We run arcade cabinets in which the player steers a small walking robot to win a prize. We need the robot itself: a tethered biped that fetches prize capsules.

1. It walks, turns on the spot, bows, grips a capsule, carries it to a chute and lets go. After a fall it gets up unaided.
2. It has 15 driven axes, the number our motion software handles.
3. The capsule is 92 mm in diameter and 156 mm long, with round ends, and weighs up to 50 g filled. It lies across the robot's path on a narrow rack, with its centre line 100 mm above the floor. While carried, its underside must clear a chute wall 150 mm high.
4. Standing straight, the robot is at most 340 mm high, including its cable connector.
5. Its mass is at most 2.1 kg without the capsule, for the sake of the cabinet's glass.
6. One 7 mm cable hangs from a rotary joint in the ceiling. It has six cores: two pairs for 24 V DC and one RS-485 pair. The robot may draw 85 W continuously and 10 A at peak.
7. It works indoors, on a smooth dry floor, through a ten-hour opening day.
8. Our technicians must be able to replace any drive on site with hand tools.
9. We need 100 a year, spares included. The aim is €1,600 each for parts, assembly and the first year's share of tooling.

Choice of materials, processes and suppliers is open.

# The design

## What the weight does to the joints

I size at the limits: 2.1 kg plus 50 g is 2.15 × 9.81 = 21 N, all on one leg during a step.

- **Knee.** In a walking crouch the 50 mm shin leans 55°, so the knee is 41 mm ahead of the ankle. With the weight over the middle of the foot, 13 mm ahead, the lever is 28 mm: about 0.6 N m.
- **Ankle pitch.** Weight on the sole's front edge, 50.5 mm ahead, gives 1.07 N m for a moment.
- **Ankle roll.** The sole's inner edge is 30 mm from the roll axis: 0.63 N m.
- **Waist.** At full bow with level arms, two arms of about 0.2 kg at 85 mm and the capsule at 170 mm give about 0.4 N m, before the torso's own share, which is still to be added.

## Spending fifteen axes

| Choice | Taken | Alternative | Why it loses |
|---|---|---|---|
| Hip | yaw and pitch | roll and pitch | the feet would scrub round on every turn |
| Leg | 5 axes: hip 2, knee, ankle 2 | 6, with hip roll too | 17 axes in all |
| Arm | shoulder pitch and sideways clamp | an added elbow | 17 axes in all |
| Bow | one waist axis | hips only | the pelvis and both yaw drives would tip forward too |

Ten axes for the legs, four for the arms and one for the waist make 15. Without hip roll, the robot shifts sideways by ankle roll and by bending one leg. Moving a centre of mass about 150 mm above the roll axis over a foot 40 mm away takes asin(40/150) = 15°; the ankle has 25° each way.

## Reaching the rack and the wall

Thigh and shin are 60 and 50 mm. Straight, the hip yokes' tops are at 35 + 50 + 60 + 18 = 163 mm, and the cable plug ends at 303 mm.

In the crouch those tops are at 137 mm. A bow of 52° puts the shoulders at 203 mm. The 131 mm from clamp axis to paddle pivot then reaches down 103 mm to the rack and 81 mm forward, clear of toes and knees. The waist goes to 70°. With the torso upright and arms level, the shoulders are at 213 mm and the capsule's underside at 167 mm.

## One servo family

All driven joints use bought serial servos with one motor: 1.47 N m at stall and about 0.6 N m lasting. That leaves the knee no margin, so knees and waist have a third more reduction: 1.96 and 0.8 N m. Waist and ankle rolls take a low case, 26 mm over its corner pillars where the standard one has 44.

The clamp needs little. Two rubber-faced paddles with friction of 0.5 hold 0.49 N with 0.49 N of squeeze each, or 0.06 N m. Each paddle has two wings at 45° for the capsule's round end. It rocks 21° each way to settle, and a light spring recentres it.

## Keeping side load off the servo shafts

Eleven joints have a horn on one side and a small ball bearing opposite. At the ankle, weight on the toe edge would tilt a lone horn with 21 N × 39.5 mm = 0.83 N m. The heel bearing, 36 mm behind the horn plate, turns that into a 23 N radial load.

Hip yaws and shoulders have no room for a second cheek. Their hubs run in a 20 × 27 × 4 mm ring bearing, which shares the tilt with the servo's own bearings. It alone sets the hub's height: the hub slides on the spline with 0.5 mm free each way, so the two never fight.

On one leg, the hip yoke takes up to 21 N × 40 mm = 0.84 N m. Across the 8 mm pilot hole its web keeps 19 × 2 mm, a section modulus of 12.7 mm³, which gives 66 MPa. Aluminium 5052-H32 yields at 130 MPa or more. The notch at the hole and fatigue are still to be worked out, and may call for a thicker web; so is the share of this moment that reaches the yaw servo's bearings.

## Folding instead of moulding

There are 28 different aluminium sheet pieces. At an assumed €4,000 a mould, moulding them would add €1,120 to each robot in the first year, most of the cost aim. Laser cutting and folding need no special tooling.

| Pieces | Material | Process | What it asks of the shape |
|---|---|---|---|
| Frames, yokes, feet, covers | 5052-H32, 1.2 to 2 mm; splice plate 3 mm | laser, brake | inside radius of one thickness, reliefs where bends end |
| Horns, hubs, spacers, paddle pivots | 7075-T6 | turned; horns and hubs broached | chip room behind the spline |
| Hand bushes | acetal | turned | press spigot |
| Bearing housings | 6061-T6 | milled | seat and flange reached from one side |
| Soles; visor | ABS; acrylic | laser | flat |
| Grip pads | NBR rubber | cut from sheet | flat |

Cheeks are reamed in line after folding, because one takes the horn's pilot and the other the bearing. Servos held in folded channels have 0.2 mm of room on each side.

## Power down one thin cable

At lasting torque the servos take 15 × 2 A × 0.6/1.47 = 12.2 A at 6 V, or 73 W. Sending 6 V down the cable would mean 30 A with all stalled. I bring 24 V to a bought converter in the rear box. At 90 % efficiency it draws 82 W continuously and 8.3 A with all stalled. Two pairs of 5 A contacts in an M16 round connector carry that.

Each lead feeds at most two servos, 4 A at stall through 5 A contacts. Leads are tied on both sides of the joints they cross, with free loops between. The roll servo's short lead has no tie, as there is no room for one. That stays open: unless a life test clears its crimps, the ankle bracket needs a lug for a tie.

## Building and opening it

The trunk is built first. Each leg is built on its own pelvis half, so a driver reaches its inner screws; a bridge and twelve screws join the halves. Waist plate, deck, head and rear box follow, then the arms. Then the leads from the board are plugged into the servos and tied; for service these plugs come out first.

Each link slides onto its horn's pilot and is screwed there. The opposite bearing goes in afterwards with its screw and, except at the ankle rolls, a spacer, so no cheek has to be sprung open.

## Check against the brief

1. Walking, turning, bowing, gripping, letting go: the axes allow them; gait and getting up are to be tested, once the moves and torques for rising from front, back and side are worked out.
2. Axes: met, 15.
3. Chute wall: met by geometry, 167 mm in the crouch against 150 mm. Rack: within reach, but the balance then lies near the toes and the hips must be drawn back; to be tested. Grip: to be tested.
4. Height: met, 303 mm of 340 mm.
5. Mass: budget 1.6 kg; a fuller sum of the pieces comes nearer 1.84 kg. Both are under 2.1 kg; to be weighed.
6. Supply: the peak is met by calculation, 8.3 A of 10 A. The continuous 82 W rests on an assumed 90 % efficiency and leaves only 3 W; to be tested, and a converter below 87 % must be changed.
7. Ten-hour day: to be tested. On one leg, ankle pitch exceeds its lasting torque when the weight is more than 28 mm ahead of the ankle, the knee when it is less than 3 mm ahead, and ankle roll when it sits on the sole's inner edge, so the gait must keep it nearer the middle. The ABS soles' grip on a smooth floor is untested; if they slip, they need a rubber face.
8. Drive replacement: missed. Screws and plugs need only hand tools, but the bearings opposite the horns are bonded, and that bond must be broken and renewed. Before release the compound must go, as flange and screw already keep them in place; how close a fit their seats then need, and how those wear, is to be tested.
9. Cost: not costed; quotes must be summed against the €1,600 before release. Folded sheet, one servo family and shared left and right pieces serve it.

Open weak spots: there are no brakes, so the robot sags without power. Whether it may, here and in the full stall below, is a question to the buyer, not yet answered; if not, the leg and waist drives need brakes. An arm passes its leg only with the clamp opened about 10°, which the motion software must see to. With every servo stalled, the board's power plug is at its 30 A peak rating. A lasting stall could overheat it and start a fire, so after 1 s the converter cuts back to 12.7 A (85 W × 0.9 / 6 V), below the 15 A that the plug carries lastingly. With every servo stalled the robot then goes limp, as the 6 V sink to 6 × 12.7/30 = 2.5 V and the board needs 3.3 V. Once awake again, the board waits 3 s before it drives the servos: 1 s at 30 A and 3 s at almost none heat the plug no more than 15 A throughout. The model still has the bearings' bonding compound.

design.py (build123d, millimetres) builds the pieces and their assembly, and ends with product, the parts list, where each made piece names the folder of its shop programs. Its other words: bodies: what moves as one, the first standing still; joins: how the copies of a body hold; joints: a tree, each at 0 in the pose drawn; stops: copies that meet at the end of a range; springs: their two ends; cables: drawn only; order: each copy with the way it comes from, and how far; show: about six seconds of the product at work; yearly: how many are made in a year; spec: the ratings, loads, sizes and flows of such a product; drives: what moves each axis; tools: tool points with their payload; balances: it walks, flies, swims or balances. Part 1 of 3:

FILE: design.py
"""A tethered 15-axis biped that carries prize capsules in an arcade cabinet."""
import math
from collections import defaultdict

from build123d import *


# Sheet, 5052-H32. Every bend has an inside radius of one thickness.
FRAME, COVER, SKIN = 2, 1.5, 1.2
FIT = 0.2  # room on each side of whatever slides into a folded channel
M2_TAP, M2_CLEAR, M2_SUNK, M3_TAP, M3_CLEAR, M3_CORE = 2, 2.4, 4.6, 3, 3.4, 2.5
CLINCH_HOLE = 4.2  # for self-clinching nuts and standoffs M3, pressed in after anodising
LEAD_IN = 0.3  # chamfer on turned pieces

SERVO_L, SERVO_W, SERVO_NOSE, SERVO_R = 40, 20, 10, 2.5
FULL, LOW = 22, 13  # half the height over the corner pillars: standard and low-profile case
PILLAR_D, PILLAR_H, PILLAR_IN, INSERT_DEPTH = 4.6, 1.75, 2.5, 5.5
PILLARS = [(x, s * (SERVO_W / 2 - PILLAR_IN)) for x in (SERVO_NOSE - PILLAR_IN, SERVO_NOSE - SERVO_L + PILLAR_IN) for s in (1, -1)]
SOCKET_X, SOCKET_Z, SOCKET_DEPTH, LEAD_PLUG = -23, {FULL: -15, LOW: -3}, 4.5, (4.2, 7.6, 8)  # a three-pin socket in each flank, to chain the line
LATCH_W, LATCH_OUT, LATCH_BARB, LATCH_Z = 3, 3.4, 0.4, 3.4  # the plug's latch, which is its key too
SPLINE_D, SPLINE_TEETH, SPLINE_DEEP, SPLINE_TOP, SHAFT_IN = 5.9, 25, 0.3, 2.8, 6  # 25T servo spline
HUB_HOLE, SPLINE_SLOT, WINDOW_X, WINDOW_D, PLATE_RIM = 10, 7, -21, 11, 1.5

# Horn and idler, from the top of the pillars
HORN_FACE, HORN_D, HORN_T, HORN_NECK, HORN_FOOT, HORN_PCD = 7, 20, 2.5, 9, -0.7, 14
HORN_SEAT, HORN_BORE, HORN_WELL, CHIP_ROOM = 4.3, 3.2, 6.2, 0.8  # for the centre screw, and behind the broached spline
HORN_HOLES = [(HORN_PCD / 2 * math.cos(a), HORN_PCD / 2 * math.sin(a)) for a in map(math.radians, range(45, 360, 90))]
BEARING_BORE, BEARING_D, BEARING_W, BEARING_FLANGE, BEARING_LIP = 3, 8, 4, 9.5, 0.9  # F693ZZ
BOND = 0.03  # a bearing slides into its place, and a retaining compound holds it
BEARING_SEAT = BEARING_D + BOND  # reamed through both cheeks at once: one takes the bearing, the other the horn's pilot
PILOT_D, PILOT_L = BEARING_D - BOND, 1.8
DOWEL_D, DOWEL_L, DOWEL_OUT, DOWEL_AT, DOWEL_SLOT = 2, 4, 1.5, (HORN_PCD / 2, 0), (2.8, 2.1)  # ISO 2338
SPACER_D, SPACER_NOSE, SPACER_NOSE_L, SPACER_SEAT = 7, 5, 0.6, 1
SPACER_L = SPACER_SEAT + HORN_FACE + FRAME + BEARING_LIP - BEARING_W

# Hip yaws and shoulders have no second cheek: their hub runs in a thin ring bearing, 6704ZZ
RING_BORE, RING_D, RING_W, RING_LANDS = 20, 27, 4, (22.4, 25)
HOUSING_FLOOR, HOUSING_FLANGE, HOUSING_D, HOUSING_EAR, HUB_COLLAR = 1, 2, 30.4, 3, (22, 1)
HOUSING_H, HOUSING_SCREWS = HOUSING_FLOOR + RING_W, [(x, y) for x in (15.5, -15.5) for y in (8.5, -8.5)]
HUB_FACE = FRAME + HOUSING_H + HUB_COLLAR[1]
# That bearing alone sets the hub's height. The hub slides on the spline, and floats by so much each way between the spline's end and the head of a shoulder screw
HUB_FLOAT, HUB_BORE, KEEPER_D, KEEPER_HEAD, KEEPER_THREAD = 0.5, 4.5, 4, (5.7, 2), 4
KEEPER_L = HORN_SEAT - SPLINE_TOP + 2 * HUB_FLOAT
STANDOFF_L = 6
YOKE_W = 27

# Leg
HIP_X, HIP_DROP, THIGH, SHIN = 40, 18, 2 * (SERVO_L - SERVO_NOSE), 50
SHIN_RAKE, SHIN_FRONT, SHIN_WEB = 30, -14, (-26.5, -11.5)  # the web stands at an angle to the line from knee to ankle
ANKLE_Z, ANKLE_TILT, ANKLE_FRONT, ANKLE_WEB = 35, 30, -12, (-13, -3.5)
HEEL_Y, HEEL_BEND, DRIVER_HOLE = 16.5, (-14, -5), 4.5  # the flange that carries the roll idler
SOLE, SOLE_IN, FOOT_W, FOOT_RIM, FOOT_CORNER, TOE = 1, 0.5, 48, 12, 7, -51
ROLL_X, ROLL_Z = SERVO_L / 2 - SERVO_NOSE, SOLE + FRAME + SERVO_W / 2
ROLL_Y = ANKLE_FRONT - HORN_FACE - LOW
HEEL = HEEL_Y + STANDOFF_L + BEARING_W - BEARING_LIP
MOUNT_X, MOUNT_END, FOOT_SCREWS = (-12.5, 1), 1, [(x, y) for x in (-9, -2.5) for y in (-11, -2.5)]  # the foot of the roll mount
FOOT_WINDOWS = [((0, -30), (28, 22)), ((0, 10.5), (28, 13))]  # closed by the sole

# Pelvis, from the top of the hip yokes
PELVIS_Z = HUB_FACE - FRAME
PELVIS_FRONT = -SERVO_NOSE - PLATE_RIM - 2 * FRAME
PELVIS_BACK = SERVO_L - SERVO_NOSE + PLATE_RIM + 2 * FRAME
PELVIS_WALL_X, PELVIS_WALL_TOP, PELVIS_SCREWS, PELVIS_SCREW_Z = (3, 26.5), 18, (6.5, 15, 23), 14.5
PELVIS_NOTCH, BRIDGE_WINDOW = (20, -5, 25), (13, 22.5)
WAIST_Y, WAIST_Z = -9, 32
CRADLE_Z, CRADLE_Y, CRADLE_SCREWS = PELVIS_Z + 2 * FRAME, (-7, 22.5), [(x, y) for x in (6, -6) for y in (-1.5, 17)]

# Torso, from the waist axis
TORSO_X, TORSO_FLOOR, TORSO_TOP, FLOOR_Y, LEDGE_Y, LEDGE_X = 51, 28.5, 59.5, (-10, 17), (-10.5, 29), 37  # floor and ledges
LIP_X, LIP_TOP = 38, 40  # stiffens the floor
WAIST_SCREWS = [(x, y) for x in (10, -10) for y in (5, -5)]
SHOULDER_Y, SHOULDER_Z, SHOULDER_REACH = 8, 44, 27
CHEST_Y, CHEST_Z, CHEST_BACK, CHEST_SCREWS = -28, (4, 44), -11, [(-18, 26), (-18, 34.5)]
BADGE_Z, BADGE_HOLE, BADGE_SIZE, VENT_X, VENT_D = 22.5, 28, (37, 33), 30, 16
BADGE_SCREWS = [(x, z) for x in (14.5, -14.5) for z in (13, -13)]
DECK_Y, DECK_SCREWS = (-12.5, 32), [(x, y) for x in (42, -42) for y in (-2, 22)]
DECK_TOP = TORSO_TOP + SKIN
BOX_BACK, BOX_FRONT, BOX_WAIST, BOX_TOP, BOX_STEP, BOX_BOTTOM = 80, 30, 57, 65, 17, -27
BOX_SCREWS = [(42, SHOULDER_Z + z) for z in (6.5, -6.5)]
BOX_X, LID_SEAM, LID_TABS, LID_TAB_W = TORSO_X + FIT + SKIN, 2, (47, 63), 5
SHELF_Y, SHELF_IN, BOX_TIE = (41, 54), 41, (45, 46.5)  # the cables are tied under it
SLOT_L, SLOT_W = 24, 3.5
TETHER_Y, TETHER_THREAD, TETHER_D = 65.5, 16, 7  # round connector, M16 x 1
BOARD_SIZE, BOARD_T, BOARD_Z = (92, 46), 1.6, 27
BOARD_HOLES, BOARD_HOLE_D, BOARD_R = [(x, y) for x in (41.5, -41.5) for y in (18.5, -18.5)], 3.2, 2
BUS_ROWS, LEG_OUT, ARM_OUT = (-16, -4.5), 17, 29.5  # the board's headers
POWER_IN, DATA_IN = (0, BUS_ROWS[1], 0), (-28, 15.5, 270)  # x, y and turn
BUS_OUT = {"right leg": (-LEG_OUT, BUS_ROWS[1], 3), "left leg": (LEG_OUT, BUS_ROWS[1], 3),  # x, y and columns of two contacts
           "right arm": (-ARM_OUT, BUS_ROWS[0], 3), "left arm": (ARM_OUT, BUS_ROWS[0], 3), "pelvis": (0, BUS_ROWS[0], 5)}
BUS_PITCH, BUS_HOLE, BUS_HEADER_H, BUS_TOP = 3, 1.02, 9.9, 17.6  # Micro-Fit 3.0, mated
XH_PITCH, XH_TOP, XT_PITCH, XT_TOP = 2.5, 9.8, 5, 18  # JST XH and XT30, mated
GRIP = 0.015  # a plug's contacts grip by so much a side
CONVERTER, CONVERTER_Z, CONVERTER_SCREWS = (58, 27, 13), -12, (24, -24)
HEAD_W, HEAD_Y, HEAD_TOP, HEAD_SLOPE, BROW_Y, BROW_SLOPE, BROW_L = 40, (0, 25), 104.5, 12, 6, 45, 8
HEAD_SCREWS, CAP_SCREW, VISOR_T, VISOR_TOP = [(9, 14), (-9, 14)], (15, 95.5), 2, 93
VISOR_SCREWS = [(x, DECK_TOP + 8) for x in (9, -9)]

# Arm, from the clamp axis; it points toward -y, and +x is its outer side
ARM_X, ARM_BACK, COVER_END, COVER_IN = 16.5, 24, -54, -12
FOREARM_W, FOREARM_Y, FOREARM_IN = 50, (-146, -61), -5
COVER_SCREW_Y, FOREARM_SCREW_Y, SPLICE_Z, SPLICE_T = -40, -67, 16, 3
HAND_AT, HAND_W, HAND_L, HAND_BACK, HAND_FRONT, HAND_R = (4, -131), 39, 28, 7, -10, 2
PADDLE_W, WING_L, WING_ANGLE, PAD, PADDLE_SCREWS = 34, 24, 45, (20, 32, 2), (6, -6)
PIVOT_D, PIVOT_HOLE, PIVOT_L, PIVOT_THREAD, PIVOT_DRILLED = 5, 5.2, FOREARM_W - COVER + FIT, 7, 9  # it goes in through one flange and butts on the other
BUSH_SEAT, BUSH_D, BUSH_BORE, BUSH_PLAY, BUSH_LEAD = 7, 12, 5.2, 0.3, 0.6
BUSH_SPIGOT, BUSH_SPIGOT_L = BUSH_SEAT + 0.08, 2.5
BUSH_FLANGE = (FOREARM_W - HAND_W) / 2 - COVER - BUSH_PLAY
SPRING_EYE, EYE_D, ANCHOR_AT, ANCHOR_D, ANCHOR_L, ANCHOR_NECK = (0, 11), 2, (FOREARM_SCREW_Y, 9), 3, 12, 1.5  # a light spring turns the paddle back to the middle
SPRING_WIRE, SPRING_D, SPRING_COILS, SPRING_FREE, SPRING_L = 0.5, 4.5, 56, 35.5, 54
CAPSULE_D, CAPSULE_L, CAPSULE_WALL, CAPSULE_SEAM = 92, 156, 0.8, 0.6

# Harness
SLEEVE_D, LEAD_D, SUPPLY_D, CORE_D, DATA_D = 3.6, 2.6, 4, 2.6, 2
TIE_W, TIE_T, TIE_R, TIE_AT, TIE_TURN = 2.5, 1, 0.5, (10, -21), -25
THIGH_TIE, ANKLE_TIE = (0, -22), (19, 11)
PELVIS_TIE, PELVIS_LUG = (59, 20), 6  # holds a leg's leads inside the sweep of the arm
WALL_TIE, CRADLE_TIE, CRADLE_RISE = (38, -21), (28, 29), 40  # at both ends of the waist's service loop
YOKE_TIE, COVER_TIE = 15, (-2, -37)  # for the clamp's lead, on each side of the clamp's axis
CABLE_PITCH, LEAD_PITCH = SLEEVE_D + 0.2, LEAD_D + 0.2
BOX_BUNDLE = LEAD_PITCH + 2 * CABLE_PITCH  # the clamp's lead and a leg's two, one under the other

TOE_OUT, HIP_ANGLE, SHIN_ANGLE, WAIST_ANGLE, CLAMP_ANGLE = 8.5, 22, 55, 4, 3
ARM_ANGLE, PADDLE_ANGLE = {1: 39, -1: 44}, {1: 9, -1: -3}
SIDES = {1: "left", -1: "right"}
X, Y, Z = Vector(1, 0, 0), Vector(0, 1, 0), Vector(0, 0, 1)
ON_FLOOR = (Align.CENTER, Align.CENTER, Align.MIN)


def sin(degrees):
    return math.sin(math.radians(degrees))


def cos(degrees):
    return math.cos(math.radians(degrees))


def tan(degrees):
    return math.tan(math.radians(degrees))


# ---------------------------------------------------------------- sheet-metal features
# Each wall is sketched on its middle plane.

def level(z):
    return Plane.XY.offset(z)


def side(x):
    return Plane.YZ.offset(x)


def front(y):
    return Plane.XZ.offset(-y)


def wall(t):
    extrude(amount=t / 2, both=True)


def outline(*corners):
    """A polygon through (x, y) or (x, y, corner radius)."""
    Polygon(*[c[:2] for c in corners], align=None)
    for x, y, *radius in corners:
        if radius:
            fillet(vertices().sort_by_distance((x, y))[0], radius[0])


def panel(x0, x1, y0, y1):
    outline((x0, y0), (x1, y0), (x1, y1), (x0, y1))


def holes(d, spots, about=(0, 0)):
    with Locations(about), Locations(*spots):
        Circle(d / 2, mode=Mode.SUBTRACT)


def slots(spots, angle=0, length=SLOT_L, width=SLOT_W):
    with Locations(*spots):
        SlotOverall(length, width, rotation=angle, mode=Mode.SUBTRACT)


def windows(*openings):
    for middle, size in openings:
        with Locations(middle):
            RectangleRounded(*size, 3, mode=Mode.SUBTRACT)


def servo_seat(place, open_toward=None, window=True):
    """Holes for a servo's face or back; between two fixed walls its spline enters through a slot."""
    with Locations(place):
        holes(M2_CLEAR, PILLARS)
        holes(HUB_HOLE, [(0, 0)])
        if window:
            holes(WINDOW_D, [(WINDOW_X, 0)])
        if open_toward is not None:
            Rectangle(SERVO_L, SPLINE_SLOT, rotation=open_toward, align=(Align.MIN, Align.CENTER), mode=Mode.SUBTRACT)


def hub_seat(place):
    """A servo's seat, with the threads for a bearing housing on its other side."""
    servo_seat(place)
    with Locations(place):
        holes(M2_TAP, HOUSING_SCREWS)


def countersinks(face, spots):
    """For ISO 10642 M2."""
    with Locations(face), Locations(*spots):
        CounterSinkHole(M2_CLEAR / 2, M2_SUNK / 2, FRAME, 90)


def tie_slots(place, width=CABLE_PITCH):
    """For a cable tie round cables of this width, which run along y."""
    with Locations(place):
        slots([(k * (width + TIE_T + 0.6) / 2, 0) for k in (1, -1)], 90, TIE_W + 2, 2)


def horn_seat(about=(0, 0)):
    holes(M2_CLEAR, HORN_HOLES, about)
    holes(BEARING_SEAT, [about])
    slots([(about[0] + DOWEL_AT[0], about[1])], 0, *DOWEL_SLOT)


def bend(t, start, end, leg_a, leg_b):
    """The bend between two walls whose outer faces would meet from start to end; the legs point along the walls."""
    start, run, half = Vector(start), Vector(end) - Vector(start), leg_a.get_angle(leg_b) / 2
    centre = start + (leg_a + leg_b).normalized() * (2 * t / sin(half))
    out_a, out_b = (start + leg * (2 * t / tan(half)) - centre for leg in (leg_a, leg_b))
    edge = [centre + out_a, centre + out_a / 2]
    section = Face(Wire.make_polygon([*edge, edge[1] + run, edge[0] + run]))
    revolve(section, Axis(centre, out_a.cross(out_b)), 180 - 2 * half)


def mirrored(piece):
    with BuildPart() as other:
        add(piece)
        mirror(about=Plane.YZ, mode=Mode.REPLACE)
    return other.part


# ---------------------------------------------------------------- leg

def make_foot_left():
    x, low, r = FOOT_W / 2, SOLE + 2 * FRAME, 2 * FRAME
    lip, rim = x - FOOT_CORNER, (TOE + FOOT_CORNER, HEEL - FOOT_CORNER)
    with BuildPart() as foot:
        with BuildSketch(level(SOLE + FRAME / 2)):
            outline((lip, TOE + r), (x - r, rim[0]), (x - r, rim[1]), (lip, HEEL - r), (-lip, HEEL - r), (r - x, rim[1]), (r - x, rim[0]), (-lip, TOE + r))
            with Locations((ROLL_X, ANKLE_FRONT - 0.5)):
                RectangleRounded(10, 8, 1, mode=Mode.SUBTRACT)  # under the horn
            windows(*FOOT_WINDOWS)
        wall(FRAME)
        for s, end in ((1, rim[1]), (-1, ANKLE_FRONT - 1.5)):  # the inner rim stops short of the rolling ankle
            bend(FRAME, (s * x, rim[0], SOLE), (s * x, end, SOLE), -s * X, Z)
            with BuildSketch(side(s * (x - FRAME / 2))):
                outline((rim[0], low), (end, low), (end, FOOT_RIM, 3), (rim[0], FOOT_RIM, 3))
            wall(FRAME)
        bend(FRAME, (-lip, TOE, SOLE), (lip, TOE, SOLE), Y, Z)
        with BuildSketch(front(TOE + FRAME / 2)):
            outline((-lip, low), (lip, low), (lip, FOOT_RIM, 3), (-lip, FOOT_RIM, 3))
        wall(FRAME)
        bend(FRAME, (-lip, HEEL, SOLE), (lip, HEEL, SOLE), -Y, Z)
        with BuildSketch(front(HEEL - FRAME / 2)):
            outline((-lip, low), (lip, low), (lip, ROLL_Z + 7.5, 6), (4, ROLL_Z + 7.5, 5), (-4, FOOT_RIM, 4), (-lip, FOOT_RIM, 3))
            holes(BEARING_SEAT, [(ROLL_X, ROLL_Z)])
        wall(FRAME)
        countersinks(Location((0, 0, SOLE), (180, 0, 0)), [(u, -v) for u, v in FOOT_SCREWS])
    return foot.part


def make_foot_right():
    return mirrored(make_foot_left())


def make_sole():
    """Reaches under the bends of toe and heel, which lengthens the stance."""
    with BuildPart() as sole:
        with BuildSketch():
            panel(2 * FRAME - FOOT_W / 2, FOOT_W / 2 - 2 * FRAME, TOE + SOLE_IN, HEEL - SOLE_IN)
            chamfer(vertices(), FOOT_CORNER - 2 * FRAME)
            holes(M2_SUNK, FOOT_SCREWS)  # over the foot's screws
        extrude(amount=SOLE)
    return sole.part


def make_roll_mount_left():
    """Holds the roll servo by the four pillars of its face, and stands on the foot's floor."""
    (x0, x1), face, floor, half = MOUNT_X, ROLL_Y + LOW, SOLE + FRAME, SERVO_L / 2 + 1
    low, root, top = floor + FIT, floor + 2 * FRAME, ROLL_Z + SERVO_W / 2 + PLATE_RIM
    with BuildPart() as mount:
        with BuildSketch(front(face + FRAME / 2)):
            outline((-half, low, 2.5), (x0 - FRAME, low), (x0 - FRAME, root), (x1 + FRAME, root), (x1 + FRAME, low), (half, low, 2.5), (half, top, 4), (-half, top, 4))
            holes(FRAME, [(x0 - FRAME / 2, root), (x1 + FRAME / 2, root)])  # bend reliefs
            servo_seat(Pos(ROLL_X, ROLL_Z), window=False)
        wall(FRAME)
        bend(FRAME, (x0, face, floor), (x1, face, floor), Y, Z)
        with BuildSketch(level(floor + FRAME / 2)):
            outline((x0, face + 2 * FRAME), (x1, face + 2 * FRAME), (x1, MOUNT_END, 2), (x0, MOUNT_END, 2))
            holes(M2_TAP, FOOT_SCREWS)
        wall(FRAME)
    return mount.part


def make_roll_mount_right():
    return mirrored(make_roll_mount_left())


def make_ankle_bracket_left():
    """Holds the pitch servo between its cheeks; its web is on the roll horn, and the outer cheek turns in to the roll idler."""
    (low, high), root, axis = ANKLE_WEB, ANKLE_FRONT + 2 * FRAME, (ROLL_X, ROLL_Z - ANKLE_Z)
    servo, x = Rot(0, 0, ANKLE_TILT - 90), FULL + FIT + FRAME
    inner, heel_root, (tie_y, tie_z) = x - 2 * FRAME, HEEL_Y - FRAME, ANKLE_TIE
    with BuildPart() as bracket:
        with BuildSketch(front(ANKLE_FRONT + FRAME / 2)):
            outline((-inner, high), (-inner, low), (-inner + 6, low), (ROLL_X - HORN_D / 2 * sin(40), axis[1] - HORN_D / 2 * cos(40)), (ROLL_X + HORN_D / 2, axis[1]), (inner, low), (inner, high))
            with Locations(axis):
                Circle(HORN_D / 2)
            horn_seat(axis)
        wall(FRAME)
        for s in (1, -1):
            bend(FRAME, (s * x, ANKLE_FRONT, low), (s * x, ANKLE_FRONT, high), -s * X, Y)
            with BuildSketch(side(s * (x - FRAME / 2))):
                if s > 0:
                    outline((0, low), (heel_root, HEEL_BEND[0]), (heel_root, tie_z - 5, 2), (tie_y + 6, tie_z - 4.5, 2), (tie_y + 6, tie_z + 4.5, 2), (0, tie_z + 4.5))
                    tie_slots(Pos(*ANKLE_TIE))
                with Locations(servo), Locations((SERVO_NOSE - SERVO_L / 2, 0)):
                    RectangleRounded(SERVO_L + 2 * PLATE_RIM, SERVO_W + 2 * PLATE_RIM, 4)
                panel(root, 0, low, high)
                with Locations((root, high + FRAME)):
                    Rectangle(SERVO_W, SERVO_W, align=(Align.MAX, Align.MAX), mode=Mode.SUBTRACT)
                holes(FRAME, [(root, high + FRAME / 2)])  # bend relief
                servo_seat(servo, 90 if s < 0 else None)
            wall(FRAME)
        bend(FRAME, (x, HEEL_Y + FRAME, HEEL_BEND[0]), (x, HEEL_Y + FRAME, HEEL_BEND[1]), -X, -Y)
        with BuildSketch(front(HEEL_Y + FRAME / 2)):
            nose = axis[1] - DRIVER_HOLE / sin(45)
            outline((inner, HEEL_BEND[1]), (inner, nose + inner - ROLL_X, 2), (ROLL_X, nose, DRIVER_HOLE), (ROLL_X - 11.5, nose + 11.5, 4), (ROLL_X, HEEL_BEND[1], 4))
            holes(CLINCH_HOLE, [axis])
            holes(DRIVER_HOLE, HORN_HOLES[:2], axis)  # for the upper horn screws
        wall(FRAME)
    return bracket.part


def make_ankle_bracket_right():
    return mirrored(make_ankle_bracket_left())


def make_shin_left():
    """Knee at the origin; both horns on the inner cheek, both bearings in the outer."""
    x, root, (low, high) = FULL + HORN_FACE + FRAME, SHIN_FRONT + 2 * FRAME, SHIN_WEB
    ankle = (SHIN * sin(SHIN_RAKE), -SHIN * cos(SHIN_RAKE))
    with BuildPart() as shin:
        with BuildSketch(front(SHIN_FRONT + FRAME / 2)):
            panel(2 * FRAME - x, x - 2 * FRAME, low, high)
        wall(FRAME)
        for s in (1, -1):
            bend(FRAME, (s * x, SHIN_FRONT, low), (s * x, SHIN_FRONT, high), -s * X, Y)
            with BuildSketch(side(s * (x - FRAME / 2))):
                outline((root, low), (root + 7, low, 3), (ankle[0] - 8, ankle[1] - 11, 9), (ankle[0] + 12, ankle[1] - 11, 9), (30, -9, 8), (13, 12, 8), (root, 12, 7))
                for axis in ((0, 0), ankle):
                    if s > 0:
                        holes(BEARING_SEAT, [axis])
                    else:
                        horn_seat(axis)
                if s > 0:
                    tie_slots(Pos(*TIE_AT) * Rot(0, 0, TIE_TURN))
            wall(FRAME)
    return shin.part


def make_shin_right():
    return mirrored(make_shin_left())


def make_thigh_plate():
    with BuildPart() as plate:
        with BuildSketch():
            with Locations((-THIGH / 2, 0)):
                RectangleRounded(2 * (SERVO_L + PLATE_RIM), SERVO_W + 4, 5)
            servo_seat(Pos(0, 0), window=False)
            tie_slots(Pos(THIGH_TIE[1], THIGH_TIE[0]))
            servo_seat(Pos(-THIGH, 0) * Rot(0, 0, 180))
        extrude(amount=FRAME)
    return plate.part


def yoke(half, reach, corner=None, screws=None, tie_at=None):
    """A U over a servo whose axis is x: horn on the +x cheek, bearing in the other. The web is on a horn, or takes screws."""
    x, y = half + HORN_FACE + FRAME, YOKE_W / 2
    with BuildPart() as bracket:
        with BuildSketch(level(reach - FRAME / 2)):
            panel(2 * FRAME - x, x - 2 * FRAME, -y, y)
            if screws:
                holes(M3_CLEAR, screws)
            else:
                horn_seat()
        wall(FRAME)
        for s in (1, -1):
            bend(FRAME, (s * x, -y, reach), (s * x, y, reach), -s * X, -Z)
            with BuildSketch(side(s * (x - FRAME / 2))):
                if corner:
                    outline((-y, reach - 2 * FRAME), (-y, -12, corner), (y, -12, corner), (y, reach - 2 * FRAME))
                else:
                    panel(-y, y, 0, reach - 2 * FRAME)
                    Circle(y)
                if s > 0:
                    horn_seat()
                else:
                    holes(BEARING_SEAT, [(0, 0)])
                    if tie_at:
                        tie_slots(Pos(0, tie_at) * Rot(0, 0, 90), LEAD_PITCH)
            wall(FRAME)
    return bracket.part


def make_hip_yoke():
    return yoke(FULL, HIP_DROP, corner=5)


def make_shoulder_yoke():
    return yoke(FULL, SHOULDER_REACH, tie_at=YOKE_TIE)


def make_waist_yoke():
    return yoke(LOW, TORSO_FLOOR, screws=WAIST_SCREWS)


# ---------------------------------------------------------------- pelvis and torso

def make_pelvis_half_left():
    """Each leg is built on its half, so that a driver reaches the screws on its inner side."""
    (x0, x1), edge, low = PELVIS_WALL_X, HIP_X + SERVO_W / 2 + PLATE_RIM, PELVIS_Z + 2 * FRAME
    y0, y1, nose = PELVIS_FRONT + 2 * FRAME, PELVIS_BACK - 2 * FRAME, -HOUSING_SCREWS[0][0] - HOUSING_EAR
    notch, notch_front, notch_back = PELVIS_NOTCH
    lug, lug_front, lug_back = PELVIS_TIE[0] + PELVIS_LUG, PELVIS_TIE[1] - PELVIS_LUG, PELVIS_TIE[1] + PELVIS_LUG
    with BuildPart() as half:
        with BuildSketch(level(PELVIS_Z + FRAME / 2)):
            outline((x0, y0), (x1 + FRAME, y0), (x1 + FRAME, nose, 3), (edge, nose, 3),
                    (edge, lug_front, 2), (lug, lug_front, 3), (lug, lug_back, 3), (edge, lug_back, 2), (edge, y1, 3), (x0, y1),
                    (x0, notch_back, 2), (notch, notch_back, 4), (notch, notch_front, 4), (x0, notch_front, 2))
            holes(FRAME, [(x1 + FRAME / 2, y0)])  # bend relief
            hub_seat(Pos(HIP_X, 0) * Rot(0, 0, -90))
            tie_slots(Pos(*PELVIS_TIE))
        wall(FRAME)
        for y, inward in ((PELVIS_FRONT, 1), (PELVIS_BACK, -1)):
            bend(FRAME, (x0, y, PELVIS_Z), (x1, y, PELVIS_Z), inward * Y, Z)
            with BuildSketch(front(y + inward * FRAME / 2)):
                outline((x0, low), (x1, low), (x1, PELVIS_WALL_TOP, 2), (x0, PELVIS_WALL_TOP, 2))
                holes(M2_CLEAR, [(x, PELVIS_SCREW_Z) for x in PELVIS_SCREWS])
            wall(FRAME)
        countersinks(Plane((HIP_X, 0, PELVIS_Z), x_dir=-Y, z_dir=-Z), PILLARS[:2])
    return half.part


def make_pelvis_half_right():
    return mirrored(make_pelvis_half_left())


def make_pelvis_bridge():
    """A tray that lies in both halves and joins them; its bends lead it in."""
    x, floor, (w0, w1), (_, y0, y1) = PELVIS_WALL_X[1], PELVIS_Z + FRAME, BRIDGE_WINDOW, PELVIS_NOTCH
    ends = (PELVIS_FRONT + FRAME + FIT, PELVIS_BACK - FRAME - FIT)
    with BuildPart() as bridge:
        with BuildSketch(level(floor + FRAME / 2)):
            panel(-x, x, ends[0] + 2 * FRAME, ends[1] - 2 * FRAME)
            holes(M3_CLEAR, CRADLE_SCREWS)
            windows(*[((s * (w0 + w1) / 2, (y0 + y1) / 2), (w1 - w0, y1 - y0)) for s in (1, -1)])
        wall(FRAME)
        for y, inward in zip(ends, (1, -1)):
            bend(FRAME, (-x, y, floor), (x, y, floor), inward * Y, Z)
            with BuildSketch(front(y + inward * FRAME / 2)):
                outline((-x, floor + 2 * FRAME), (x, floor + 2 * FRAME), (x, PELVIS_WALL_TOP, 2), (-x, PELVIS_WALL_TOP, 2))
                holes(M2_TAP, [(s * u, PELVIS_SCREW_Z) for u in PELVIS_SCREWS for s in (1, -1)])
            wall(FRAME)
    return bridge.part


def make_waist_cradle():
    """Stands on the bridge, and holds the waist servo by the pillars of its face and back; the leads from the torso are tied to the tails of its walls."""
    x, (y0, y1), root, (tie_y, tie_z) = LOW + FIT + FRAME, CRADLE_Y, CRADLE_Z + 2 * FRAME, CRADLE_TIE
    nose, low, top = WAIST_Y - SERVO_NOSE - PLATE_RIM, WAIST_Z - SERVO_W / 2 - PLATE_RIM, WAIST_Z + SERVO_W / 2 + PLATE_RIM
    with BuildPart() as cradle:
        with BuildSketch(level(CRADLE_Z + FRAME / 2)):
            panel(2 * FRAME - x, x - 2 * FRAME, y0, y1)
            holes(CLINCH_HOLE, CRADLE_SCREWS)
        wall(FRAME)
        for s in (1, -1):
            bend(FRAME, (s * x, y0, CRADLE_Z), (s * x, y1, CRADLE_Z), -s * X, Z)
            with BuildSketch(side(s * (x - FRAME / 2))):
                outline((y0, root), (y1, root), (y1, tie_z - 7, 2), (tie_y + 1, tie_z - 7, 3), (tie_y + 7, tie_z + 2, 3), (y1 - 1, top, 4), (nose, top, 4), (nose, low, 4), (y0, low, 2))
                tie_slots(Pos(*CRADLE_TIE) * Rot(0, 0, 90 - CRADLE_RISE), LEAD_PITCH)
                servo_seat(Pos(WAIST_Y, WAIST_Z) * Rot(0, 0, 180), -90 if s > 0 else None, window=False)
                windows(((y0 + 14, WAIST_Z - 1), (14, 16)))
            wall(FRAME)
    return cradle.part


def make_torso_frame():
    """A channel round both shoulder servos, with ears for the waist plate and ledges for the deck."""
    low, high, flat, lip = TORSO_FLOOR + 2 * FRAME, TORSO_TOP - 2 * FRAME, TORSO_X - 2 * FRAME, FLOOR_Y[0] - 2 * FRAME
    ear, ear_back, ear_low, ear_top, tail = CHEST_Y + 4, FLOOR_Y[0] - FRAME, 22, 41, BOX_SCREWS[1][0] + 5
    with BuildPart() as frame:
        with BuildSketch(level(TORSO_FLOOR + FRAME / 2)):
            panel(-flat, flat, *FLOOR_Y)
            slots([(0, FLOOR_Y[1])], length=20, width=2 * FLOOR_Y[1] - YOKE_W)  # clears the waist's lead
            holes(CLINCH_HOLE, WAIST_SCREWS)
        wall(FRAME)
        bend(FRAME, (-LIP_X, lip, TORSO_FLOOR), (LIP_X, lip, TORSO_FLOOR), Y, Z)
        with BuildSketch(front(lip + FRAME / 2)):
            outline((-LIP_X, low), (LIP_X, low), (LIP_X, LIP_TOP, 3), (-LIP_X, LIP_TOP, 3))
        wall(FRAME)
        for s in (1, -1):
            bend(FRAME, (s * TORSO_X, FLOOR_Y[0], TORSO_FLOOR), (s * TORSO_X, FLOOR_Y[1], TORSO_FLOOR), -s * X, Z)
            with BuildSketch(side(s * (TORSO_X - FRAME / 2))):
                outline((ear, ear_low, 2), (ear_back, ear_low, 2), (ear_back, low), (tail, low, 3), (tail, high, 3), (LEDGE_Y[0], high), (LEDGE_Y[0], ear_top, 1), (ear, ear_top, 2))
                holes(FRAME, [(ear_back + FRAME / 2, low)])  # bend relief
                hub_seat(Pos(SHOULDER_Y, SHOULDER_Z) * Rot(0, 0, 180))
                holes(M3_CLEAR, CHEST_SCREWS)
                holes(CLINCH_HOLE, BOX_SCREWS)
            wall(FRAME)
            bend(FRAME, (s * TORSO_X, LEDGE_Y[0], TORSO_TOP), (s * TORSO_X, LEDGE_Y[1], TORSO_TOP), -s * X, -Z)
            with BuildSketch(level(TORSO_TOP - FRAME / 2)):
                outline((s * flat, LEDGE_Y[0]), (s * flat, LEDGE_Y[1]), (s * LEDGE_X, LEDGE_Y[1], 2), (s * LEDGE_X, LEDGE_Y[0], 2))
                holes(CLINCH_HOLE, DECK_SCREWS)
            wall(FRAME)
            countersinks(Plane((s * TORSO_X, SHOULDER_Y, SHOULDER_Z), x_dir=-Y, z_dir=s * X), PILLARS[:2])
    return frame.part


def make_waist_plate():
    x, (low, top), r = TORSO_X - FRAME - FIT, CHEST_Z, 2 * SKIN
    short = r + SKIN  # both bends stop short of a corner
    with BuildPart() as plate:
        with BuildSketch(front(CHEST_Y + SKIN / 2)):
            panel(r - x, x - r, low, top - r)
            holes(2 * SKIN, [(s * (x - r), top - r) for s in (1, -1)])  # corner reliefs
            holes(BADGE_HOLE, [(0, BADGE_Z)])
            holes(VENT_D, [(VENT_X, BADGE_Z), (-VENT_X, BADGE_Z)])
            holes(M2_CLEAR, BADGE_SCREWS, (0, BADGE_Z))
        wall(SKIN)
        bend(SKIN, (short - x, CHEST_Y, top), (x - short, CHEST_Y, top), -Z, Y)
        with BuildSketch(level(top - SKIN / 2)):
            outline((short - x, CHEST_Y + r), (x - short, CHEST_Y + r), (x - short, DECK_Y[0] - 0.3, 1.5), (short - x, DECK_Y[0] - 0.3, 1.5))
        wall(SKIN)
        for s in (1, -1):
            bend(SKIN, (s * x, CHEST_Y, low), (s * x, CHEST_Y, top - short), -s * X, Y)
            with BuildSketch(side(s * (x - SKIN / 2))):
                outline((CHEST_Y + r, low), (CHEST_BACK, low, 3), (CHEST_BACK, top - short, 2), (CHEST_Y + r, top - short))
                holes(CLINCH_HOLE, CHEST_SCREWS)
            wall(SKIN)
    return plate.part


def make_name_plate():
    with BuildPart() as plate:
        with BuildSketch():
            RectangleRounded(*BADGE_SIZE, 3)
            holes(M2_TAP, BADGE_SCREWS)
        extrude(amount=COVER)
    return plate.part


def make_deck():
    """Closes the torso on top and in front, and carries the head."""
    x, (y0, y1), r = TORSO_X - 0.5, DECK_Y, 2 * SKIN
    with BuildPart() as deck:
        with BuildSketch(level(DECK_TOP - SKIN / 2)):
            outline((-x, y0 + r), (x, y0 + r), (x, y1, 2), (-x, y1, 2))
            holes(M3_CLEAR, DECK_SCREWS)
            holes(CLINCH_HOLE, HEAD_SCREWS)
        wall(SKIN)
        bend(SKIN, (-x, y0, DECK_TOP), (x, y0, DECK_TOP), Y, -Z)
        with BuildSketch(front(y0 + SKIN / 2)):
            outline((-x, DECK_TOP - r), (-x, CHEST_Z[1] - SKIN, 2), (x, CHEST_Z[1] - SKIN, 2), (x, DECK_TOP - r))
        wall(SKIN)
    return deck.part


def make_rear_box():
    """Two tabs on each side of its top lie in notches of the side walls."""
    x, r, (y0, y1) = BOX_X, 2 * SKIN, SHELF_Y
    short, root, lid = r + SKIN, BOX_BACK - r, x - SKIN - LID_SEAM
    with BuildPart() as box:
        with BuildSketch(front(BOX_BACK - SKIN / 2)):
            panel(r - x, x - r, BOX_BOTTOM, BOX_TOP - r)
            holes(2 * SKIN, [(s * (x - r), BOX_TOP - r) for s in (1, -1)])  # corner reliefs
            holes(CLINCH_HOLE, BOARD_HOLES, (0, BOARD_Z))
            holes(M3_CLEAR, [(u, CONVERTER_Z) for u in CONVERTER_SCREWS])
            for s in (1, -1):
                tie_slots(Pos(s * WALL_TIE[0], WALL_TIE[1]), LEAD_PITCH)
        wall(SKIN)
        bend(SKIN, (short - x, BOX_BACK, BOX_TOP), (x - short, BOX_BACK, BOX_TOP), -Z, -Y)
        with BuildSketch(level(BOX_TOP - SKIN / 2)):
            outline((-lid, root), (-lid, BOX_FRONT, 1), (lid, BOX_FRONT, 1), (lid, root))
            with Locations(*[(0, y) for y in LID_TABS]):
                Rectangle(2 * x, LID_TAB_W)
            holes(TETHER_THREAD + 0.2, [(0, TETHER_Y)])
            slots([(s * 33.5, 71.5 - 10.5 * k) for k in range(4) for s in (1, -1)])
        wall(SKIN)
        for s in (1, -1):
            bend(SKIN, (s * x, BOX_BACK, BOX_BOTTOM), (s * x, BOX_BACK, BOX_TOP - short), -s * X, -Y)
            with BuildSketch(side(s * (x - SKIN / 2))):
                outline((root, BOX_BOTTOM), (root, BOX_TOP, 1), (BOX_FRONT + 4, BOX_TOP, 2), (BOX_FRONT, BOX_TOP - 4, 2), (BOX_FRONT, BOX_STEP + r, 2),
                        (BOX_WAIST, BOX_STEP + r), (BOX_WAIST, BOX_BOTTOM, 2))
                holes(BOX_WAIST - y1, [((BOX_WAIST + y1) / 2, BOX_STEP + r)])  # bend relief
                with Locations(*[(y, BOX_TOP) for y in LID_TABS]):
                    Rectangle(LID_TAB_W + 4 * FIT, 2 * (SKIN + FIT), mode=Mode.SUBTRACT)
                slots([(56, 54 - 13 * k) for k in range(3)])
                holes(M3_CLEAR, BOX_SCREWS)
                slots([(BOX_FRONT, SHOULDER_Z + v) for _, v in PILLARS[2:]], length=16, width=5)  # over the heads of the servo's screws
            wall(SKIN)
            bend(SKIN, (s * x, y0, BOX_STEP), (s * x, y1, BOX_STEP), -s * X, Z)
            with BuildSketch(level(BOX_STEP + SKIN / 2)):
                outline((s * (x - r), y0), (s * (x - r), y1), (s * SHELF_IN, y1, 2), (s * SHELF_IN, y0, 2))
                tie_slots(Pos(s * BOX_TIE[0], BOX_TIE[1]) * Rot(0, 0, 90))
            wall(SKIN)
    return box.part


def head_profile():
    """Outer corners of the head's cap, from the nape to the brow, and the ways along crown and brow."""
    crown, brow = Vector(0, -cos(HEAD_SLOPE), -sin(HEAD_SLOPE)), Vector(0, -cos(BROW_SLOPE), -sin(BROW_SLOPE))
    nape = Vector(0, HEAD_Y[1], HEAD_TOP)
    ridge = nape + crown * ((HEAD_Y[1] - BROW_Y) / cos(HEAD_SLOPE))
    return nape, ridge, ridge + brow * BROW_L, crown, brow


def make_head():
    x, (y0, y1), r = HEAD_W / 2, HEAD_Y, 2 * COVER
    nape, ridge, tip, _, _ = head_profile()
    face, short, low = y0 + VISOR_T, r + COVER, DECK_TOP + r
    with BuildPart() as head:
        with BuildSketch(level(DECK_TOP + COVER / 2)):
            panel(r - x, x - r, face + r, y1 - r)
            holes(2 * COVER, [(s * (x - r), face + r) for s in (1, -1)])  # corner reliefs
            holes(M3_CLEAR, HEAD_SCREWS)
        wall(COVER)
        bend(COVER, (short - x, face, DECK_TOP), (x - short, face, DECK_TOP), Y, Z)
        with BuildSketch(front(face + COVER / 2)):
            outline((short - x, low), (x - short, low), (x - short, DECK_TOP + 12, 2), (short - x, DECK_TOP + 12, 2))
            holes(M2_TAP, VISOR_SCREWS)
        wall(COVER)
        for s in (1, -1):
            bend(COVER, (s * x, face + short, DECK_TOP), (s * x, y1 - r, DECK_TOP), -s * X, Z)
            with BuildSketch(side(s * (x - COVER / 2))):
                outline((y0, low, 1), (y1, low, 1), (y1, nape.Z, 3), (ridge.Y, ridge.Z, 3), (y0, tip.Z - tip.Y, 1))
                holes(M2_CLEAR, [CAP_SCREW])
            wall(COVER)
    return head.part


def make_head_cap():
    """Nape, crown and brow in one strip, held between the head's sides by two tabs."""
    x, r = HEAD_W / 2 - COVER - FIT, 2 * COVER
    nape, ridge, tip, crown, brow = head_profile()
    wide, flat, length = x - 0.1, x - r, (ridge - nape).length
    back_set, brow_set = r * tan((90 + HEAD_SLOPE) / 2), r * tan((BROW_SLOPE - HEAD_SLOPE) / 2)
    tab = (back_set + COVER, length - brow_set - COVER)
    normal, brow_normal = X.cross(-crown), X.cross(-brow)
    with BuildPart() as cap:
        with BuildSketch(Plane(nape - normal * (COVER / 2), x_dir=X, z_dir=normal)):
            panel(-flat, flat, brow_set - length, -back_set)
        wall(COVER)
        bend(COVER, nape - X * flat, nape + X * flat, crown, -Z)
        with BuildSketch(front(nape.Y - COVER / 2)):
            outline((-wide, DECK_TOP + 1, 1), (wide, DECK_TOP + 1, 1), (wide, nape.Z - back_set, 1), (-wide, nape.Z - back_set, 1))
        wall(COVER)
        bend(COVER, ridge - X * flat, ridge + X * flat, -crown, brow)
        with BuildSketch(Plane(ridge - brow_normal * (COVER / 2), x_dir=X, z_dir=brow_normal)):
            outline((-wide, -BROW_L, 1), (wide, -BROW_L, 1), (wide, -brow_set, 1), (-wide, -brow_set, 1))
        wall(COVER)
        for s in (1, -1):
            ends = [nape + crown * u for u in tab]
            bend(COVER, ends[0] + s * x * X, ends[1] + s * x * X, -s * X, -normal)
            with BuildSketch(side(s * (x - COVER / 2))):
                roots, tips = [p - normal * r for p in ends], [p - normal * 11 for p in ends]
                outline(*[(p.Y, p.Z) for p in roots], (tips[1].Y, tips[1].Z, 2), (tips[0].Y - 2, tips[0].Z - 2 * tan(HEAD_SLOPE), 2))
                holes(M2_TAP, [CAP_SCREW])
            wall(COVER)
    return cap.part


def make_visor():
    x = HEAD_W / 2 - COVER - 0.3
    with BuildPart() as visor:
        with BuildSketch():
            outline((-x, DECK_TOP + 2, 1), (x, DECK_TOP + 2, 1), (x, VISOR_TOP, 1), (-x, VISOR_TOP, 1))
            holes(M2_CLEAR, VISOR_SCREWS)
        extrude(amount=VISOR_T)
    return visor.part


def bus_pins(columns):
    """The contacts of a Micro-Fit header, and its two pegs."""
    half = (columns - 1) * BUS_PITCH / 2
    return [(k * BUS_PITCH - half, s * BUS_PITCH / 2) for s in (1, -1) for k in range(columns)] + [(s * (half + BUS_PITCH), -2.44) for s in (1, -1)]


def make_control_board():
    with BuildPart() as board:
        with BuildSketch():
            RectangleRounded(*BOARD_SIZE, BOARD_R)
            holes(BOARD_HOLE_D, BOARD_HOLES)
            for x, y, columns in BUS_OUT.values():
                holes(BUS_HOLE, bus_pins(columns), (x, y))
            holes(1.8, [(XT_PITCH / 2, 0), (-XT_PITCH / 2, 0)], POWER_IN[:2])
        extrude(amount=BOARD_T)
    return board.part


# ---------------------------------------------------------------- arm

def make_shoulder_cover():
    """The upper arm: a slotted channel whose flanges hold the clamp servo."""
    z, root = FULL + FIT + COVER, ARM_X - 2 * COVER
    with BuildPart() as cover:
        with BuildSketch(side(ARM_X - COVER / 2)):
            panel(COVER_END, ARM_BACK, 2 * COVER - z, z - 2 * COVER)
            slots([(11 - 13.5 * k, 0) for k in range(4)], 90, width=4)
            holes(M3_CLEAR, [(COVER_SCREW_Y, s * SPLICE_Z) for s in (1, -1)])
        wall(COVER)
        for s in (1, -1):
            bend(COVER, (ARM_X, COVER_END, s * z), (ARM_X, ARM_BACK, s * z), -s * Z, -X)
            with BuildSketch(level(s * (z - COVER / 2))):
                outline((root, COVER_END), (root, ARM_BACK), (SPLINE_SLOT / 2, ARM_BACK), (COVER_IN, 11, 4), (COVER_IN, COVER_END, 3))  # the corner clears the yoke
                servo_seat(Rot(0, 0, 90), 0)
                tie_slots(Pos(*COVER_TIE) * Rot(0, 0, 90), LEAD_PITCH)  # in both flanges, since either may be the lower
            wall(COVER)
    return cover.part


def make_arm_channel():
    x, z, (y0, y1) = ARM_X, FOREARM_W / 2, FOREARM_Y
    with BuildPart() as channel:
        with BuildSketch(side(x - COVER / 2)):
            panel(y0, y1, 2 * COVER - z, z - 2 * COVER)
            slots([(-77.5 - 8.4 * k, 0) for k in range(8)], 90)
            holes(M3_CLEAR, [(FOREARM_SCREW_Y, s * SPLICE_Z) for s in (1, -1)])
        wall(COVER)
        for s in (1, -1):
            bend(COVER, (x, y0, s * z), (x, y1, s * z), -s * Z, -X)
            with BuildSketch(level(s * (z - COVER / 2))):
                outline((x - 2 * COVER, y0), (x - 2 * COVER, y1), (FOREARM_IN, y1, 3), (FOREARM_IN, y0, 3))
                holes(PIVOT_HOLE if s > 0 else M3_CLEAR, [HAND_AT])
            wall(COVER)
    return channel.part


def make_splice_plate():
    with BuildPart() as plate:
        with BuildSketch():
            with Locations(((COVER_SCREW_Y + FOREARM_SCREW_Y) / 2, 0)):
                RectangleRounded(COVER_SCREW_Y - FOREARM_SCREW_Y + 10, 2 * (FULL - FRAME), 2)
            holes(M3_TAP, [(y, s * SPLICE_Z) for y in (COVER_SCREW_Y, FOREARM_SCREW_Y) for s in (1, -1)])
            holes(ANCHOR_D, [ANCHOR_AT])  # plain, H11, for the grooved pin of DIN 1469
            windows(((COVER_SCREW_Y, 0), (20, 20)))
        extrude(amount=SPLICE_T)
    return plate.part


def make_hand_bracket():
    """Rocks about z until a corner of its flanges meets the arm's web."""
    y, z, root = HAND_L / 2, HAND_W / 2, HAND_FRONT + 2 * FRAME
    with BuildPart() as bracket:
        with BuildSketch(side(HAND_FRONT + FRAME / 2)):
            panel(-y, y, 2 * FRAME - z, z - 2 * FRAME)
            holes(M2_CLEAR, [(0, v) for v in PADDLE_SCREWS])
        wall(FRAME)
        for s in (1, -1):
            bend(FRAME, (HAND_FRONT, -y, s * z), (HAND_FRONT, y, s * z), -s * Z, X)
            with BuildSketch(level(s * (z - FRAME / 2))):
                outline((root, -y), (HAND_BACK, -y, HAND_R), (HAND_BACK, y, HAND_R), (root, y))
                holes(BUSH_SEAT, [(0, 0)])
                if s > 0:
                    holes(EYE_D, [SPRING_EYE])  # plain, for the spring's hook
            wall(FRAME)
    return bracket.part


def wing_plane(s):
    """The gripping face of a paddle's wing; x runs out from the fold."""
    way, normal = Vector(-sin(WING_ANGLE), s * cos(WING_ANGLE), 0), Vector(-cos(WING_ANGLE), -s * sin(WING_ANGLE), 0)
    return Plane(Vector(HAND_FRONT, s * HAND_L / 2, 0) + normal * FRAME, x_dir=way, z_dir=normal)


def make_paddle():
    y, z, setback = HAND_L / 2, PADDLE_W / 2, 2 * FRAME * tan(WING_ANGLE / 2)
    with BuildPart() as paddle:
        with BuildSketch(side(HAND_FRONT - FRAME / 2)):
            panel(setback - y, y - setback, -z, z)
            holes(M2_TAP, [(0, v) for v in PADDLE_SCREWS])
        wall(FRAME)
        for s in (1, -1):
            bend(FRAME, (HAND_FRONT, s * y, -z), (HAND_FRONT, s * y, z), -s * Y, wing_plane(s).x_dir)
            with BuildSketch(wing_plane(s).offset(-FRAME / 2)):
                outline((setback, -z), (WING_L, -z, 5), (WING_L, z, 5), (setback, z))
            wall(FRAME)
    return paddle.part


def make_grip_pad():
    with BuildPart() as pad:
        with BuildSketch():
            RectangleRounded(*PAD[:2], 4)
        extrude(amount=PAD[2])
    return pad.part


def make_hand_pivot():
    with BuildPart() as pivot:
        Cylinder(PIVOT_D / 2, PIVOT_L)
        chamfer(pivot.edges().filter_by(GeomType.CIRCLE), LEAD_IN)
        with Locations(Pos(0, 0, PIVOT_L / 2), Location((0, 0, -PIVOT_L / 2), (180, 0, 0))):
            Hole(M3_TAP / 2, PIVOT_THREAD)
            Hole(M3_CORE / 2, PIVOT_DRILLED)
    return pivot.part


def make_hand_bush():
    """Its flange stands on z = 0, and its chamfer leads the hand into the forearm; the spigot is pressed into the hand bracket."""
    with BuildPart() as bush:
        Cylinder(BUSH_D / 2, BUSH_FLANGE, align=ON_FLOOR)
        chamfer(bush.edges().sort_by(Axis.Z)[-1], BUSH_LEAD)
        with Locations((0, 0, -BUSH_SPIGOT_L)):
            Cylinder(BUSH_SPIGOT / 2, BUSH_SPIGOT_L, align=ON_FLOOR)
        chamfer(bush.edges().sort_by(Axis.Z)[0], LEAD_IN)
        Hole(BUSH_BORE / 2)
        chamfer(bush.edges().filter_by(GeomType.CIRCLE).group_by(Axis.Z)[-1].sort_by(SortBy.RADIUS)[0], LEAD_IN)
    return bush.part


def make_hand_spring():
    return ring(SPRING_D, SPRING_D - 2 * SPRING_WIRE, SPRING_L)

# ---------------------------------------------------------------- horns and bearings

def make_idler_spacer():
    """Locks the idler bearing on its screw; the three then go through the cheek as one, and seat in the servo's back."""
    with BuildPart() as spacer:
        Cylinder(SPACER_D / 2, SPACER_L - SPACER_NOSE_L, align=ON_FLOOR)
        chamfer(spacer.edges().filter_by(GeomType.CIRCLE), LEAD_IN)
        Cylinder(SPACER_NOSE / 2, SPACER_L, align=ON_FLOOR)
        Hole(M3_TAP / 2)
    return spacer.part


def horn_outline(foot, face, *rim):
    """Radius and height of a horn's or hub's outside, from the neck to the pilot."""
    neck, pilot, top = HORN_NECK / 2, PILOT_D / 2, face + PILOT_L
    return [(neck - LEAD_IN, foot), (neck, foot + LEAD_IN), (neck, rim[0][1]), *rim, (pilot, face), (pilot, top - LEAD_IN), (pilot - LEAD_IN, top)]


HORN_OUTLINE = horn_outline(HORN_FOOT, HORN_FACE, (HORN_D / 2 - LEAD_IN, HORN_FACE - HORN_T), (HORN_D / 2, HORN_FACE - HORN_T + LEAD_IN),
                            (HORN_D / 2, HORN_FACE - LEAD_IN), (HORN_D / 2 - LEAD_IN, HORN_FACE))
JOURNAL, JOURNAL_Z = (RING_BORE - BOND) / 2, FRAME + HOUSING_FLOOR
HUB_OUTLINE = horn_outline(HORN_FOOT + HUB_FLOAT, HUB_FACE, (JOURNAL - LEAD_IN, JOURNAL_Z), (JOURNAL, JOURNAL_Z + LEAD_IN), (JOURNAL, JOURNAL_Z + RING_W),
                           (HUB_COLLAR[0] / 2, JOURNAL_Z + RING_W), (HUB_COLLAR[0] / 2, HUB_FACE))


def splined(outside, bore):
    """It fits the 25T spline; its pilot centres a link, its dowel clocks it, and four screws hold it."""
    foot, top = outside[0][1], outside[-1][1]
    floor, seat = foot + SPLINE_TOP - HORN_FOOT, foot + HORN_SEAT - HORN_FOOT
    with BuildPart() as horn:
        with BuildSketch(Plane.XZ):
            outline((0, foot), *outside, (0, top))
        revolve(axis=Axis.Z)
        with BuildSketch(level(foot)):
            spline(0)
        extrude(amount=floor - foot, mode=Mode.SUBTRACT)
        with Locations((0, 0, floor - CHIP_ROOM)):
            Cylinder(HORN_WELL / 2, CHIP_ROOM, align=ON_FLOOR, mode=Mode.SUBTRACT)
        with Locations((0, 0, foot)):
            Cone(HORN_WELL / 2, 0, HORN_WELL / 2, align=ON_FLOOR, mode=Mode.SUBTRACT)  # leads the spline in
        with Locations((0, 0, top)):
            CounterBoreHole(bore / 2, HORN_WELL / 2, top - seat)
            with Locations(*HORN_HOLES):
                Hole(M2_TAP / 2)
            with Locations(DOWEL_AT):
                Hole(DOWEL_D / 2 - 0.005)
    return horn.part


def make_horn():
    return splined(HORN_OUTLINE, HORN_BORE)


def make_hub():
    return splined(HUB_OUTLINE, HUB_BORE)


def make_bearing_housing():
    """It centres itself on the hub before its screws are tightened; its floor touches the outer ring only."""
    x, y = (v + HOUSING_EAR for v in HOUSING_SCREWS[0])
    with BuildPart() as housing:
        with BuildSketch():
            apex = HOUSING_D / 2 + 1
            outline((x, -y + 0.5, HOUSING_EAR), (x, y - 0.5, HOUSING_EAR), (0, apex, 10), (-x, y - 0.5, HOUSING_EAR), (-x, -y + 0.5, HOUSING_EAR), (0, -apex, 10))
            holes(M2_CLEAR, HOUSING_SCREWS)
        extrude(amount=HOUSING_FLANGE)
        Cylinder(HOUSING_D / 2, HOUSING_H, align=ON_FLOOR)
        with Locations((0, 0, HOUSING_H)):
            CounterBoreHole(RING_LANDS[1] / 2, (RING_D + BOND) / 2, RING_W)
        chamfer(housing.edges().filter_by(GeomType.CIRCLE).group_by(Axis.Z)[-1], LEAD_IN)
    return housing.part


# ---------------------------------------------------------------- bought parts

def socket_floor(half, flank):
    return Plane((SOCKET_X, flank * (SERVO_W / 2 - SOCKET_DEPTH), SOCKET_Z[half]), x_dir=X, z_dir=flank * Y).location


def servo_case(half):
    top, middle = half - PILLAR_H, (SERVO_NOSE - SERVO_L / 2, 0)
    with BuildPart() as case:
        with BuildSketch(), Locations(middle):
            RectangleRounded(SERVO_L, SERVO_W, SERVO_R)
        extrude(amount=top, both=True)
        for z in (0.35 * top, -0.85 * top):  # seams of gear cover, body and floor
            with BuildSketch(level(z)), Locations(middle):
                Rectangle(SERVO_L + 1, SERVO_W + 1)
                RectangleRounded(SERVO_L - 0.4, SERVO_W - 0.4, SERVO_R - 0.2, mode=Mode.SUBTRACT)
            extrude(amount=0.3, mode=Mode.SUBTRACT)
        with Locations(*PILLARS):
            Cylinder(PILLAR_D / 2 - 0.1, 2 * half)
        with Locations((0, 0, -half)):
            Cylinder(5.5, 2 * half - 1, align=ON_FLOOR)
        for face in (Pos(0, 0, half), Location((0, 0, -half), (180, 0, 0))):
            with Locations(face), Locations(*PILLARS):
                Hole(M2_TAP / 2, INSERT_DEPTH)
        with Locations((0, 0, half)):
            Hole(SPLINE_D / 2 + 0.03, SHAFT_IN)
        with Locations(Location((0, 0, -half), (180, 0, 0))):
            CounterBoreHole(M3_TAP / 2, SPACER_D / 2 + 0.04, SPACER_SEAT, 7.5)
        with Locations(*[socket_floor(half, flank) for flank in (1, -1)]):
            Box(*LEAD_PLUG, align=ON_FLOOR, mode=Mode.SUBTRACT)
            for reach, height in ((LATCH_OUT, SOCKET_DEPTH), (LATCH_OUT + LATCH_BARB, LATCH_Z)):
                Box(reach + 0.05, LATCH_W + 0.2, height + 0.02, align=(Align.MIN, Align.CENTER, Align.MIN), mode=Mode.SUBTRACT)
    return case.part


def make_servo():
    return servo_case(FULL)


def make_low_servo():
    return servo_case(LOW)


def spline_corners(clearance):
    step = 180 / SPLINE_TEETH
    radii = [SPLINE_D / 2 + clearance - SPLINE_DEEP * (k % 2) for k in range(2 * SPLINE_TEETH)]
    return [(r * cos(k * step), r * sin(k * step)) for k, r in enumerate(radii)]


def spline(clearance):
    Polygon(*spline_corners(clearance), align=None)


def make_servo_output():
    """z = 0 is the top of the case's pillars."""
    with BuildPart() as output:
        with Locations((0, 0, -SHAFT_IN)):
            Cylinder(SPLINE_D / 2, SHAFT_IN - 1, align=ON_FLOOR)
        with BuildSketch(level(-1)):
            spline(-0.01)
        extrude(amount=SPLINE_TOP + 1)
        with Locations((0, 0, SPLINE_TOP)):
            Hole(M3_TAP / 2, 6.5)
    return output.part


def make_lead_plug():
    """It stands out of the servo far enough to be gripped, and its latch with it."""
    width, length, height = LEAD_PLUG
    with BuildPart() as plug:
        Box(width, length, height, align=ON_FLOOR)
        with BuildSketch(front(0)):
            inner = LATCH_OUT - 0.7
            outline((0, 0), (LATCH_OUT, 0), (LATCH_OUT, LATCH_Z - 1.2), (LATCH_OUT + LATCH_BARB, LATCH_Z), (LATCH_OUT, LATCH_Z), (LATCH_OUT, height),
                    (inner, height), (inner, 0.6), (0, 0.6))
        extrude(amount=LATCH_W / 2, both=True)
        with Locations((0, 0, height)), GridLocations(0, 2.5, 1, 3):
            Hole(0.7, 2)
    return plug.part


def ring(outside, inside, height):
    with BuildPart() as part:
        Cylinder(outside / 2, height, align=ON_FLOOR)
        Hole(inside / 2)
    return part.part


def make_dowel():
    with BuildPart() as dowel:
        Cylinder(DOWEL_D / 2, DOWEL_L, align=ON_FLOOR)
        chamfer(dowel.edges().filter_by(GeomType.CIRCLE), 0.2)
    return dowel.part


def make_spring_anchor():
    with BuildPart() as pin:
        Cylinder(ANCHOR_D / 2 + GRIP, ANCHOR_L, align=ON_FLOOR)
        chamfer(pin.edges().filter_by(GeomType.CIRCLE), LEAD_IN)
        with BuildSketch(Plane.XZ), Locations((ANCHOR_D / 4, ANCHOR_L - ANCHOR_NECK)):
            SlotOverall(ANCHOR_D, 1, align=(Align.MIN, Align.CENTER))  # the neck, for the spring's loop
        revolve(axis=Axis.Z, mode=Mode.SUBTRACT)
    return pin.part


def make_ring_bearing_outer():
    with BuildPart() as outer:
        Cylinder(RING_D / 2, RING_W, align=ON_FLOOR)
        chamfer(outer.edges().filter_by(GeomType.CIRCLE), 0.2)
        Hole(RING_LANDS[0] / 2 + 0.05)
        with Locations(Pos(0, 0, RING_W), Rot(180, 0, 0)):
            Hole(RING_LANDS[1] / 2, 0.3)  # the shields stand back
    return outer.part


def make_ring_bearing_inner():
    return ring(RING_LANDS[0], RING_BORE, RING_W)


def make_bearing_outer():
    with BuildPart() as outer:
        Cylinder(BEARING_D / 2, BEARING_W, align=ON_FLOOR)
        chamfer(outer.edges().sort_by(Axis.Z)[0], 0.3)
        with Locations((0, 0, BEARING_W - BEARING_LIP)):
            Cylinder(BEARING_FLANGE / 2, BEARING_LIP, align=ON_FLOOR)
        Hole(2.2)
        with Locations(Pos(0, 0, BEARING_W), Rot(180, 0, 0)):
            Hole(3.3, 0.3)  # the shields stand back
    return outer.part


def make_bearing_inner():
    return ring(4.3, BEARING_BORE, BEARING_W)


def screw(d, length, head_d, head_h, rim, key):
    """A domed head on z = 0, with a hexagon socket of this size or a cross recess."""
    with BuildPart() as part:
        with BuildSketch(Plane.XZ):
            with BuildLine():
                Polyline((0.3 * head_d, head_h), (0, head_h), (0, -length), (d / 2, -length), (d / 2, 0), (head_d / 2, 0), (head_d / 2, rim))
                RadiusArc((head_d / 2, rim), (0.3 * head_d, head_h), -0.45 * head_d)
            make_face()
        revolve(axis=Axis.Z)
        with BuildSketch(level(head_h)):
            if key:
                RegularPolygon(key / 2, 6, major_radius=False)
            else:
                Rectangle(d, 0.5)
                Rectangle(0.5, d)
        extrude(amount=-1, mode=Mode.SUBTRACT)
    return part.part


def m2_pan(length):
    return screw(2, length, 4, 1.6, 0.7, None)
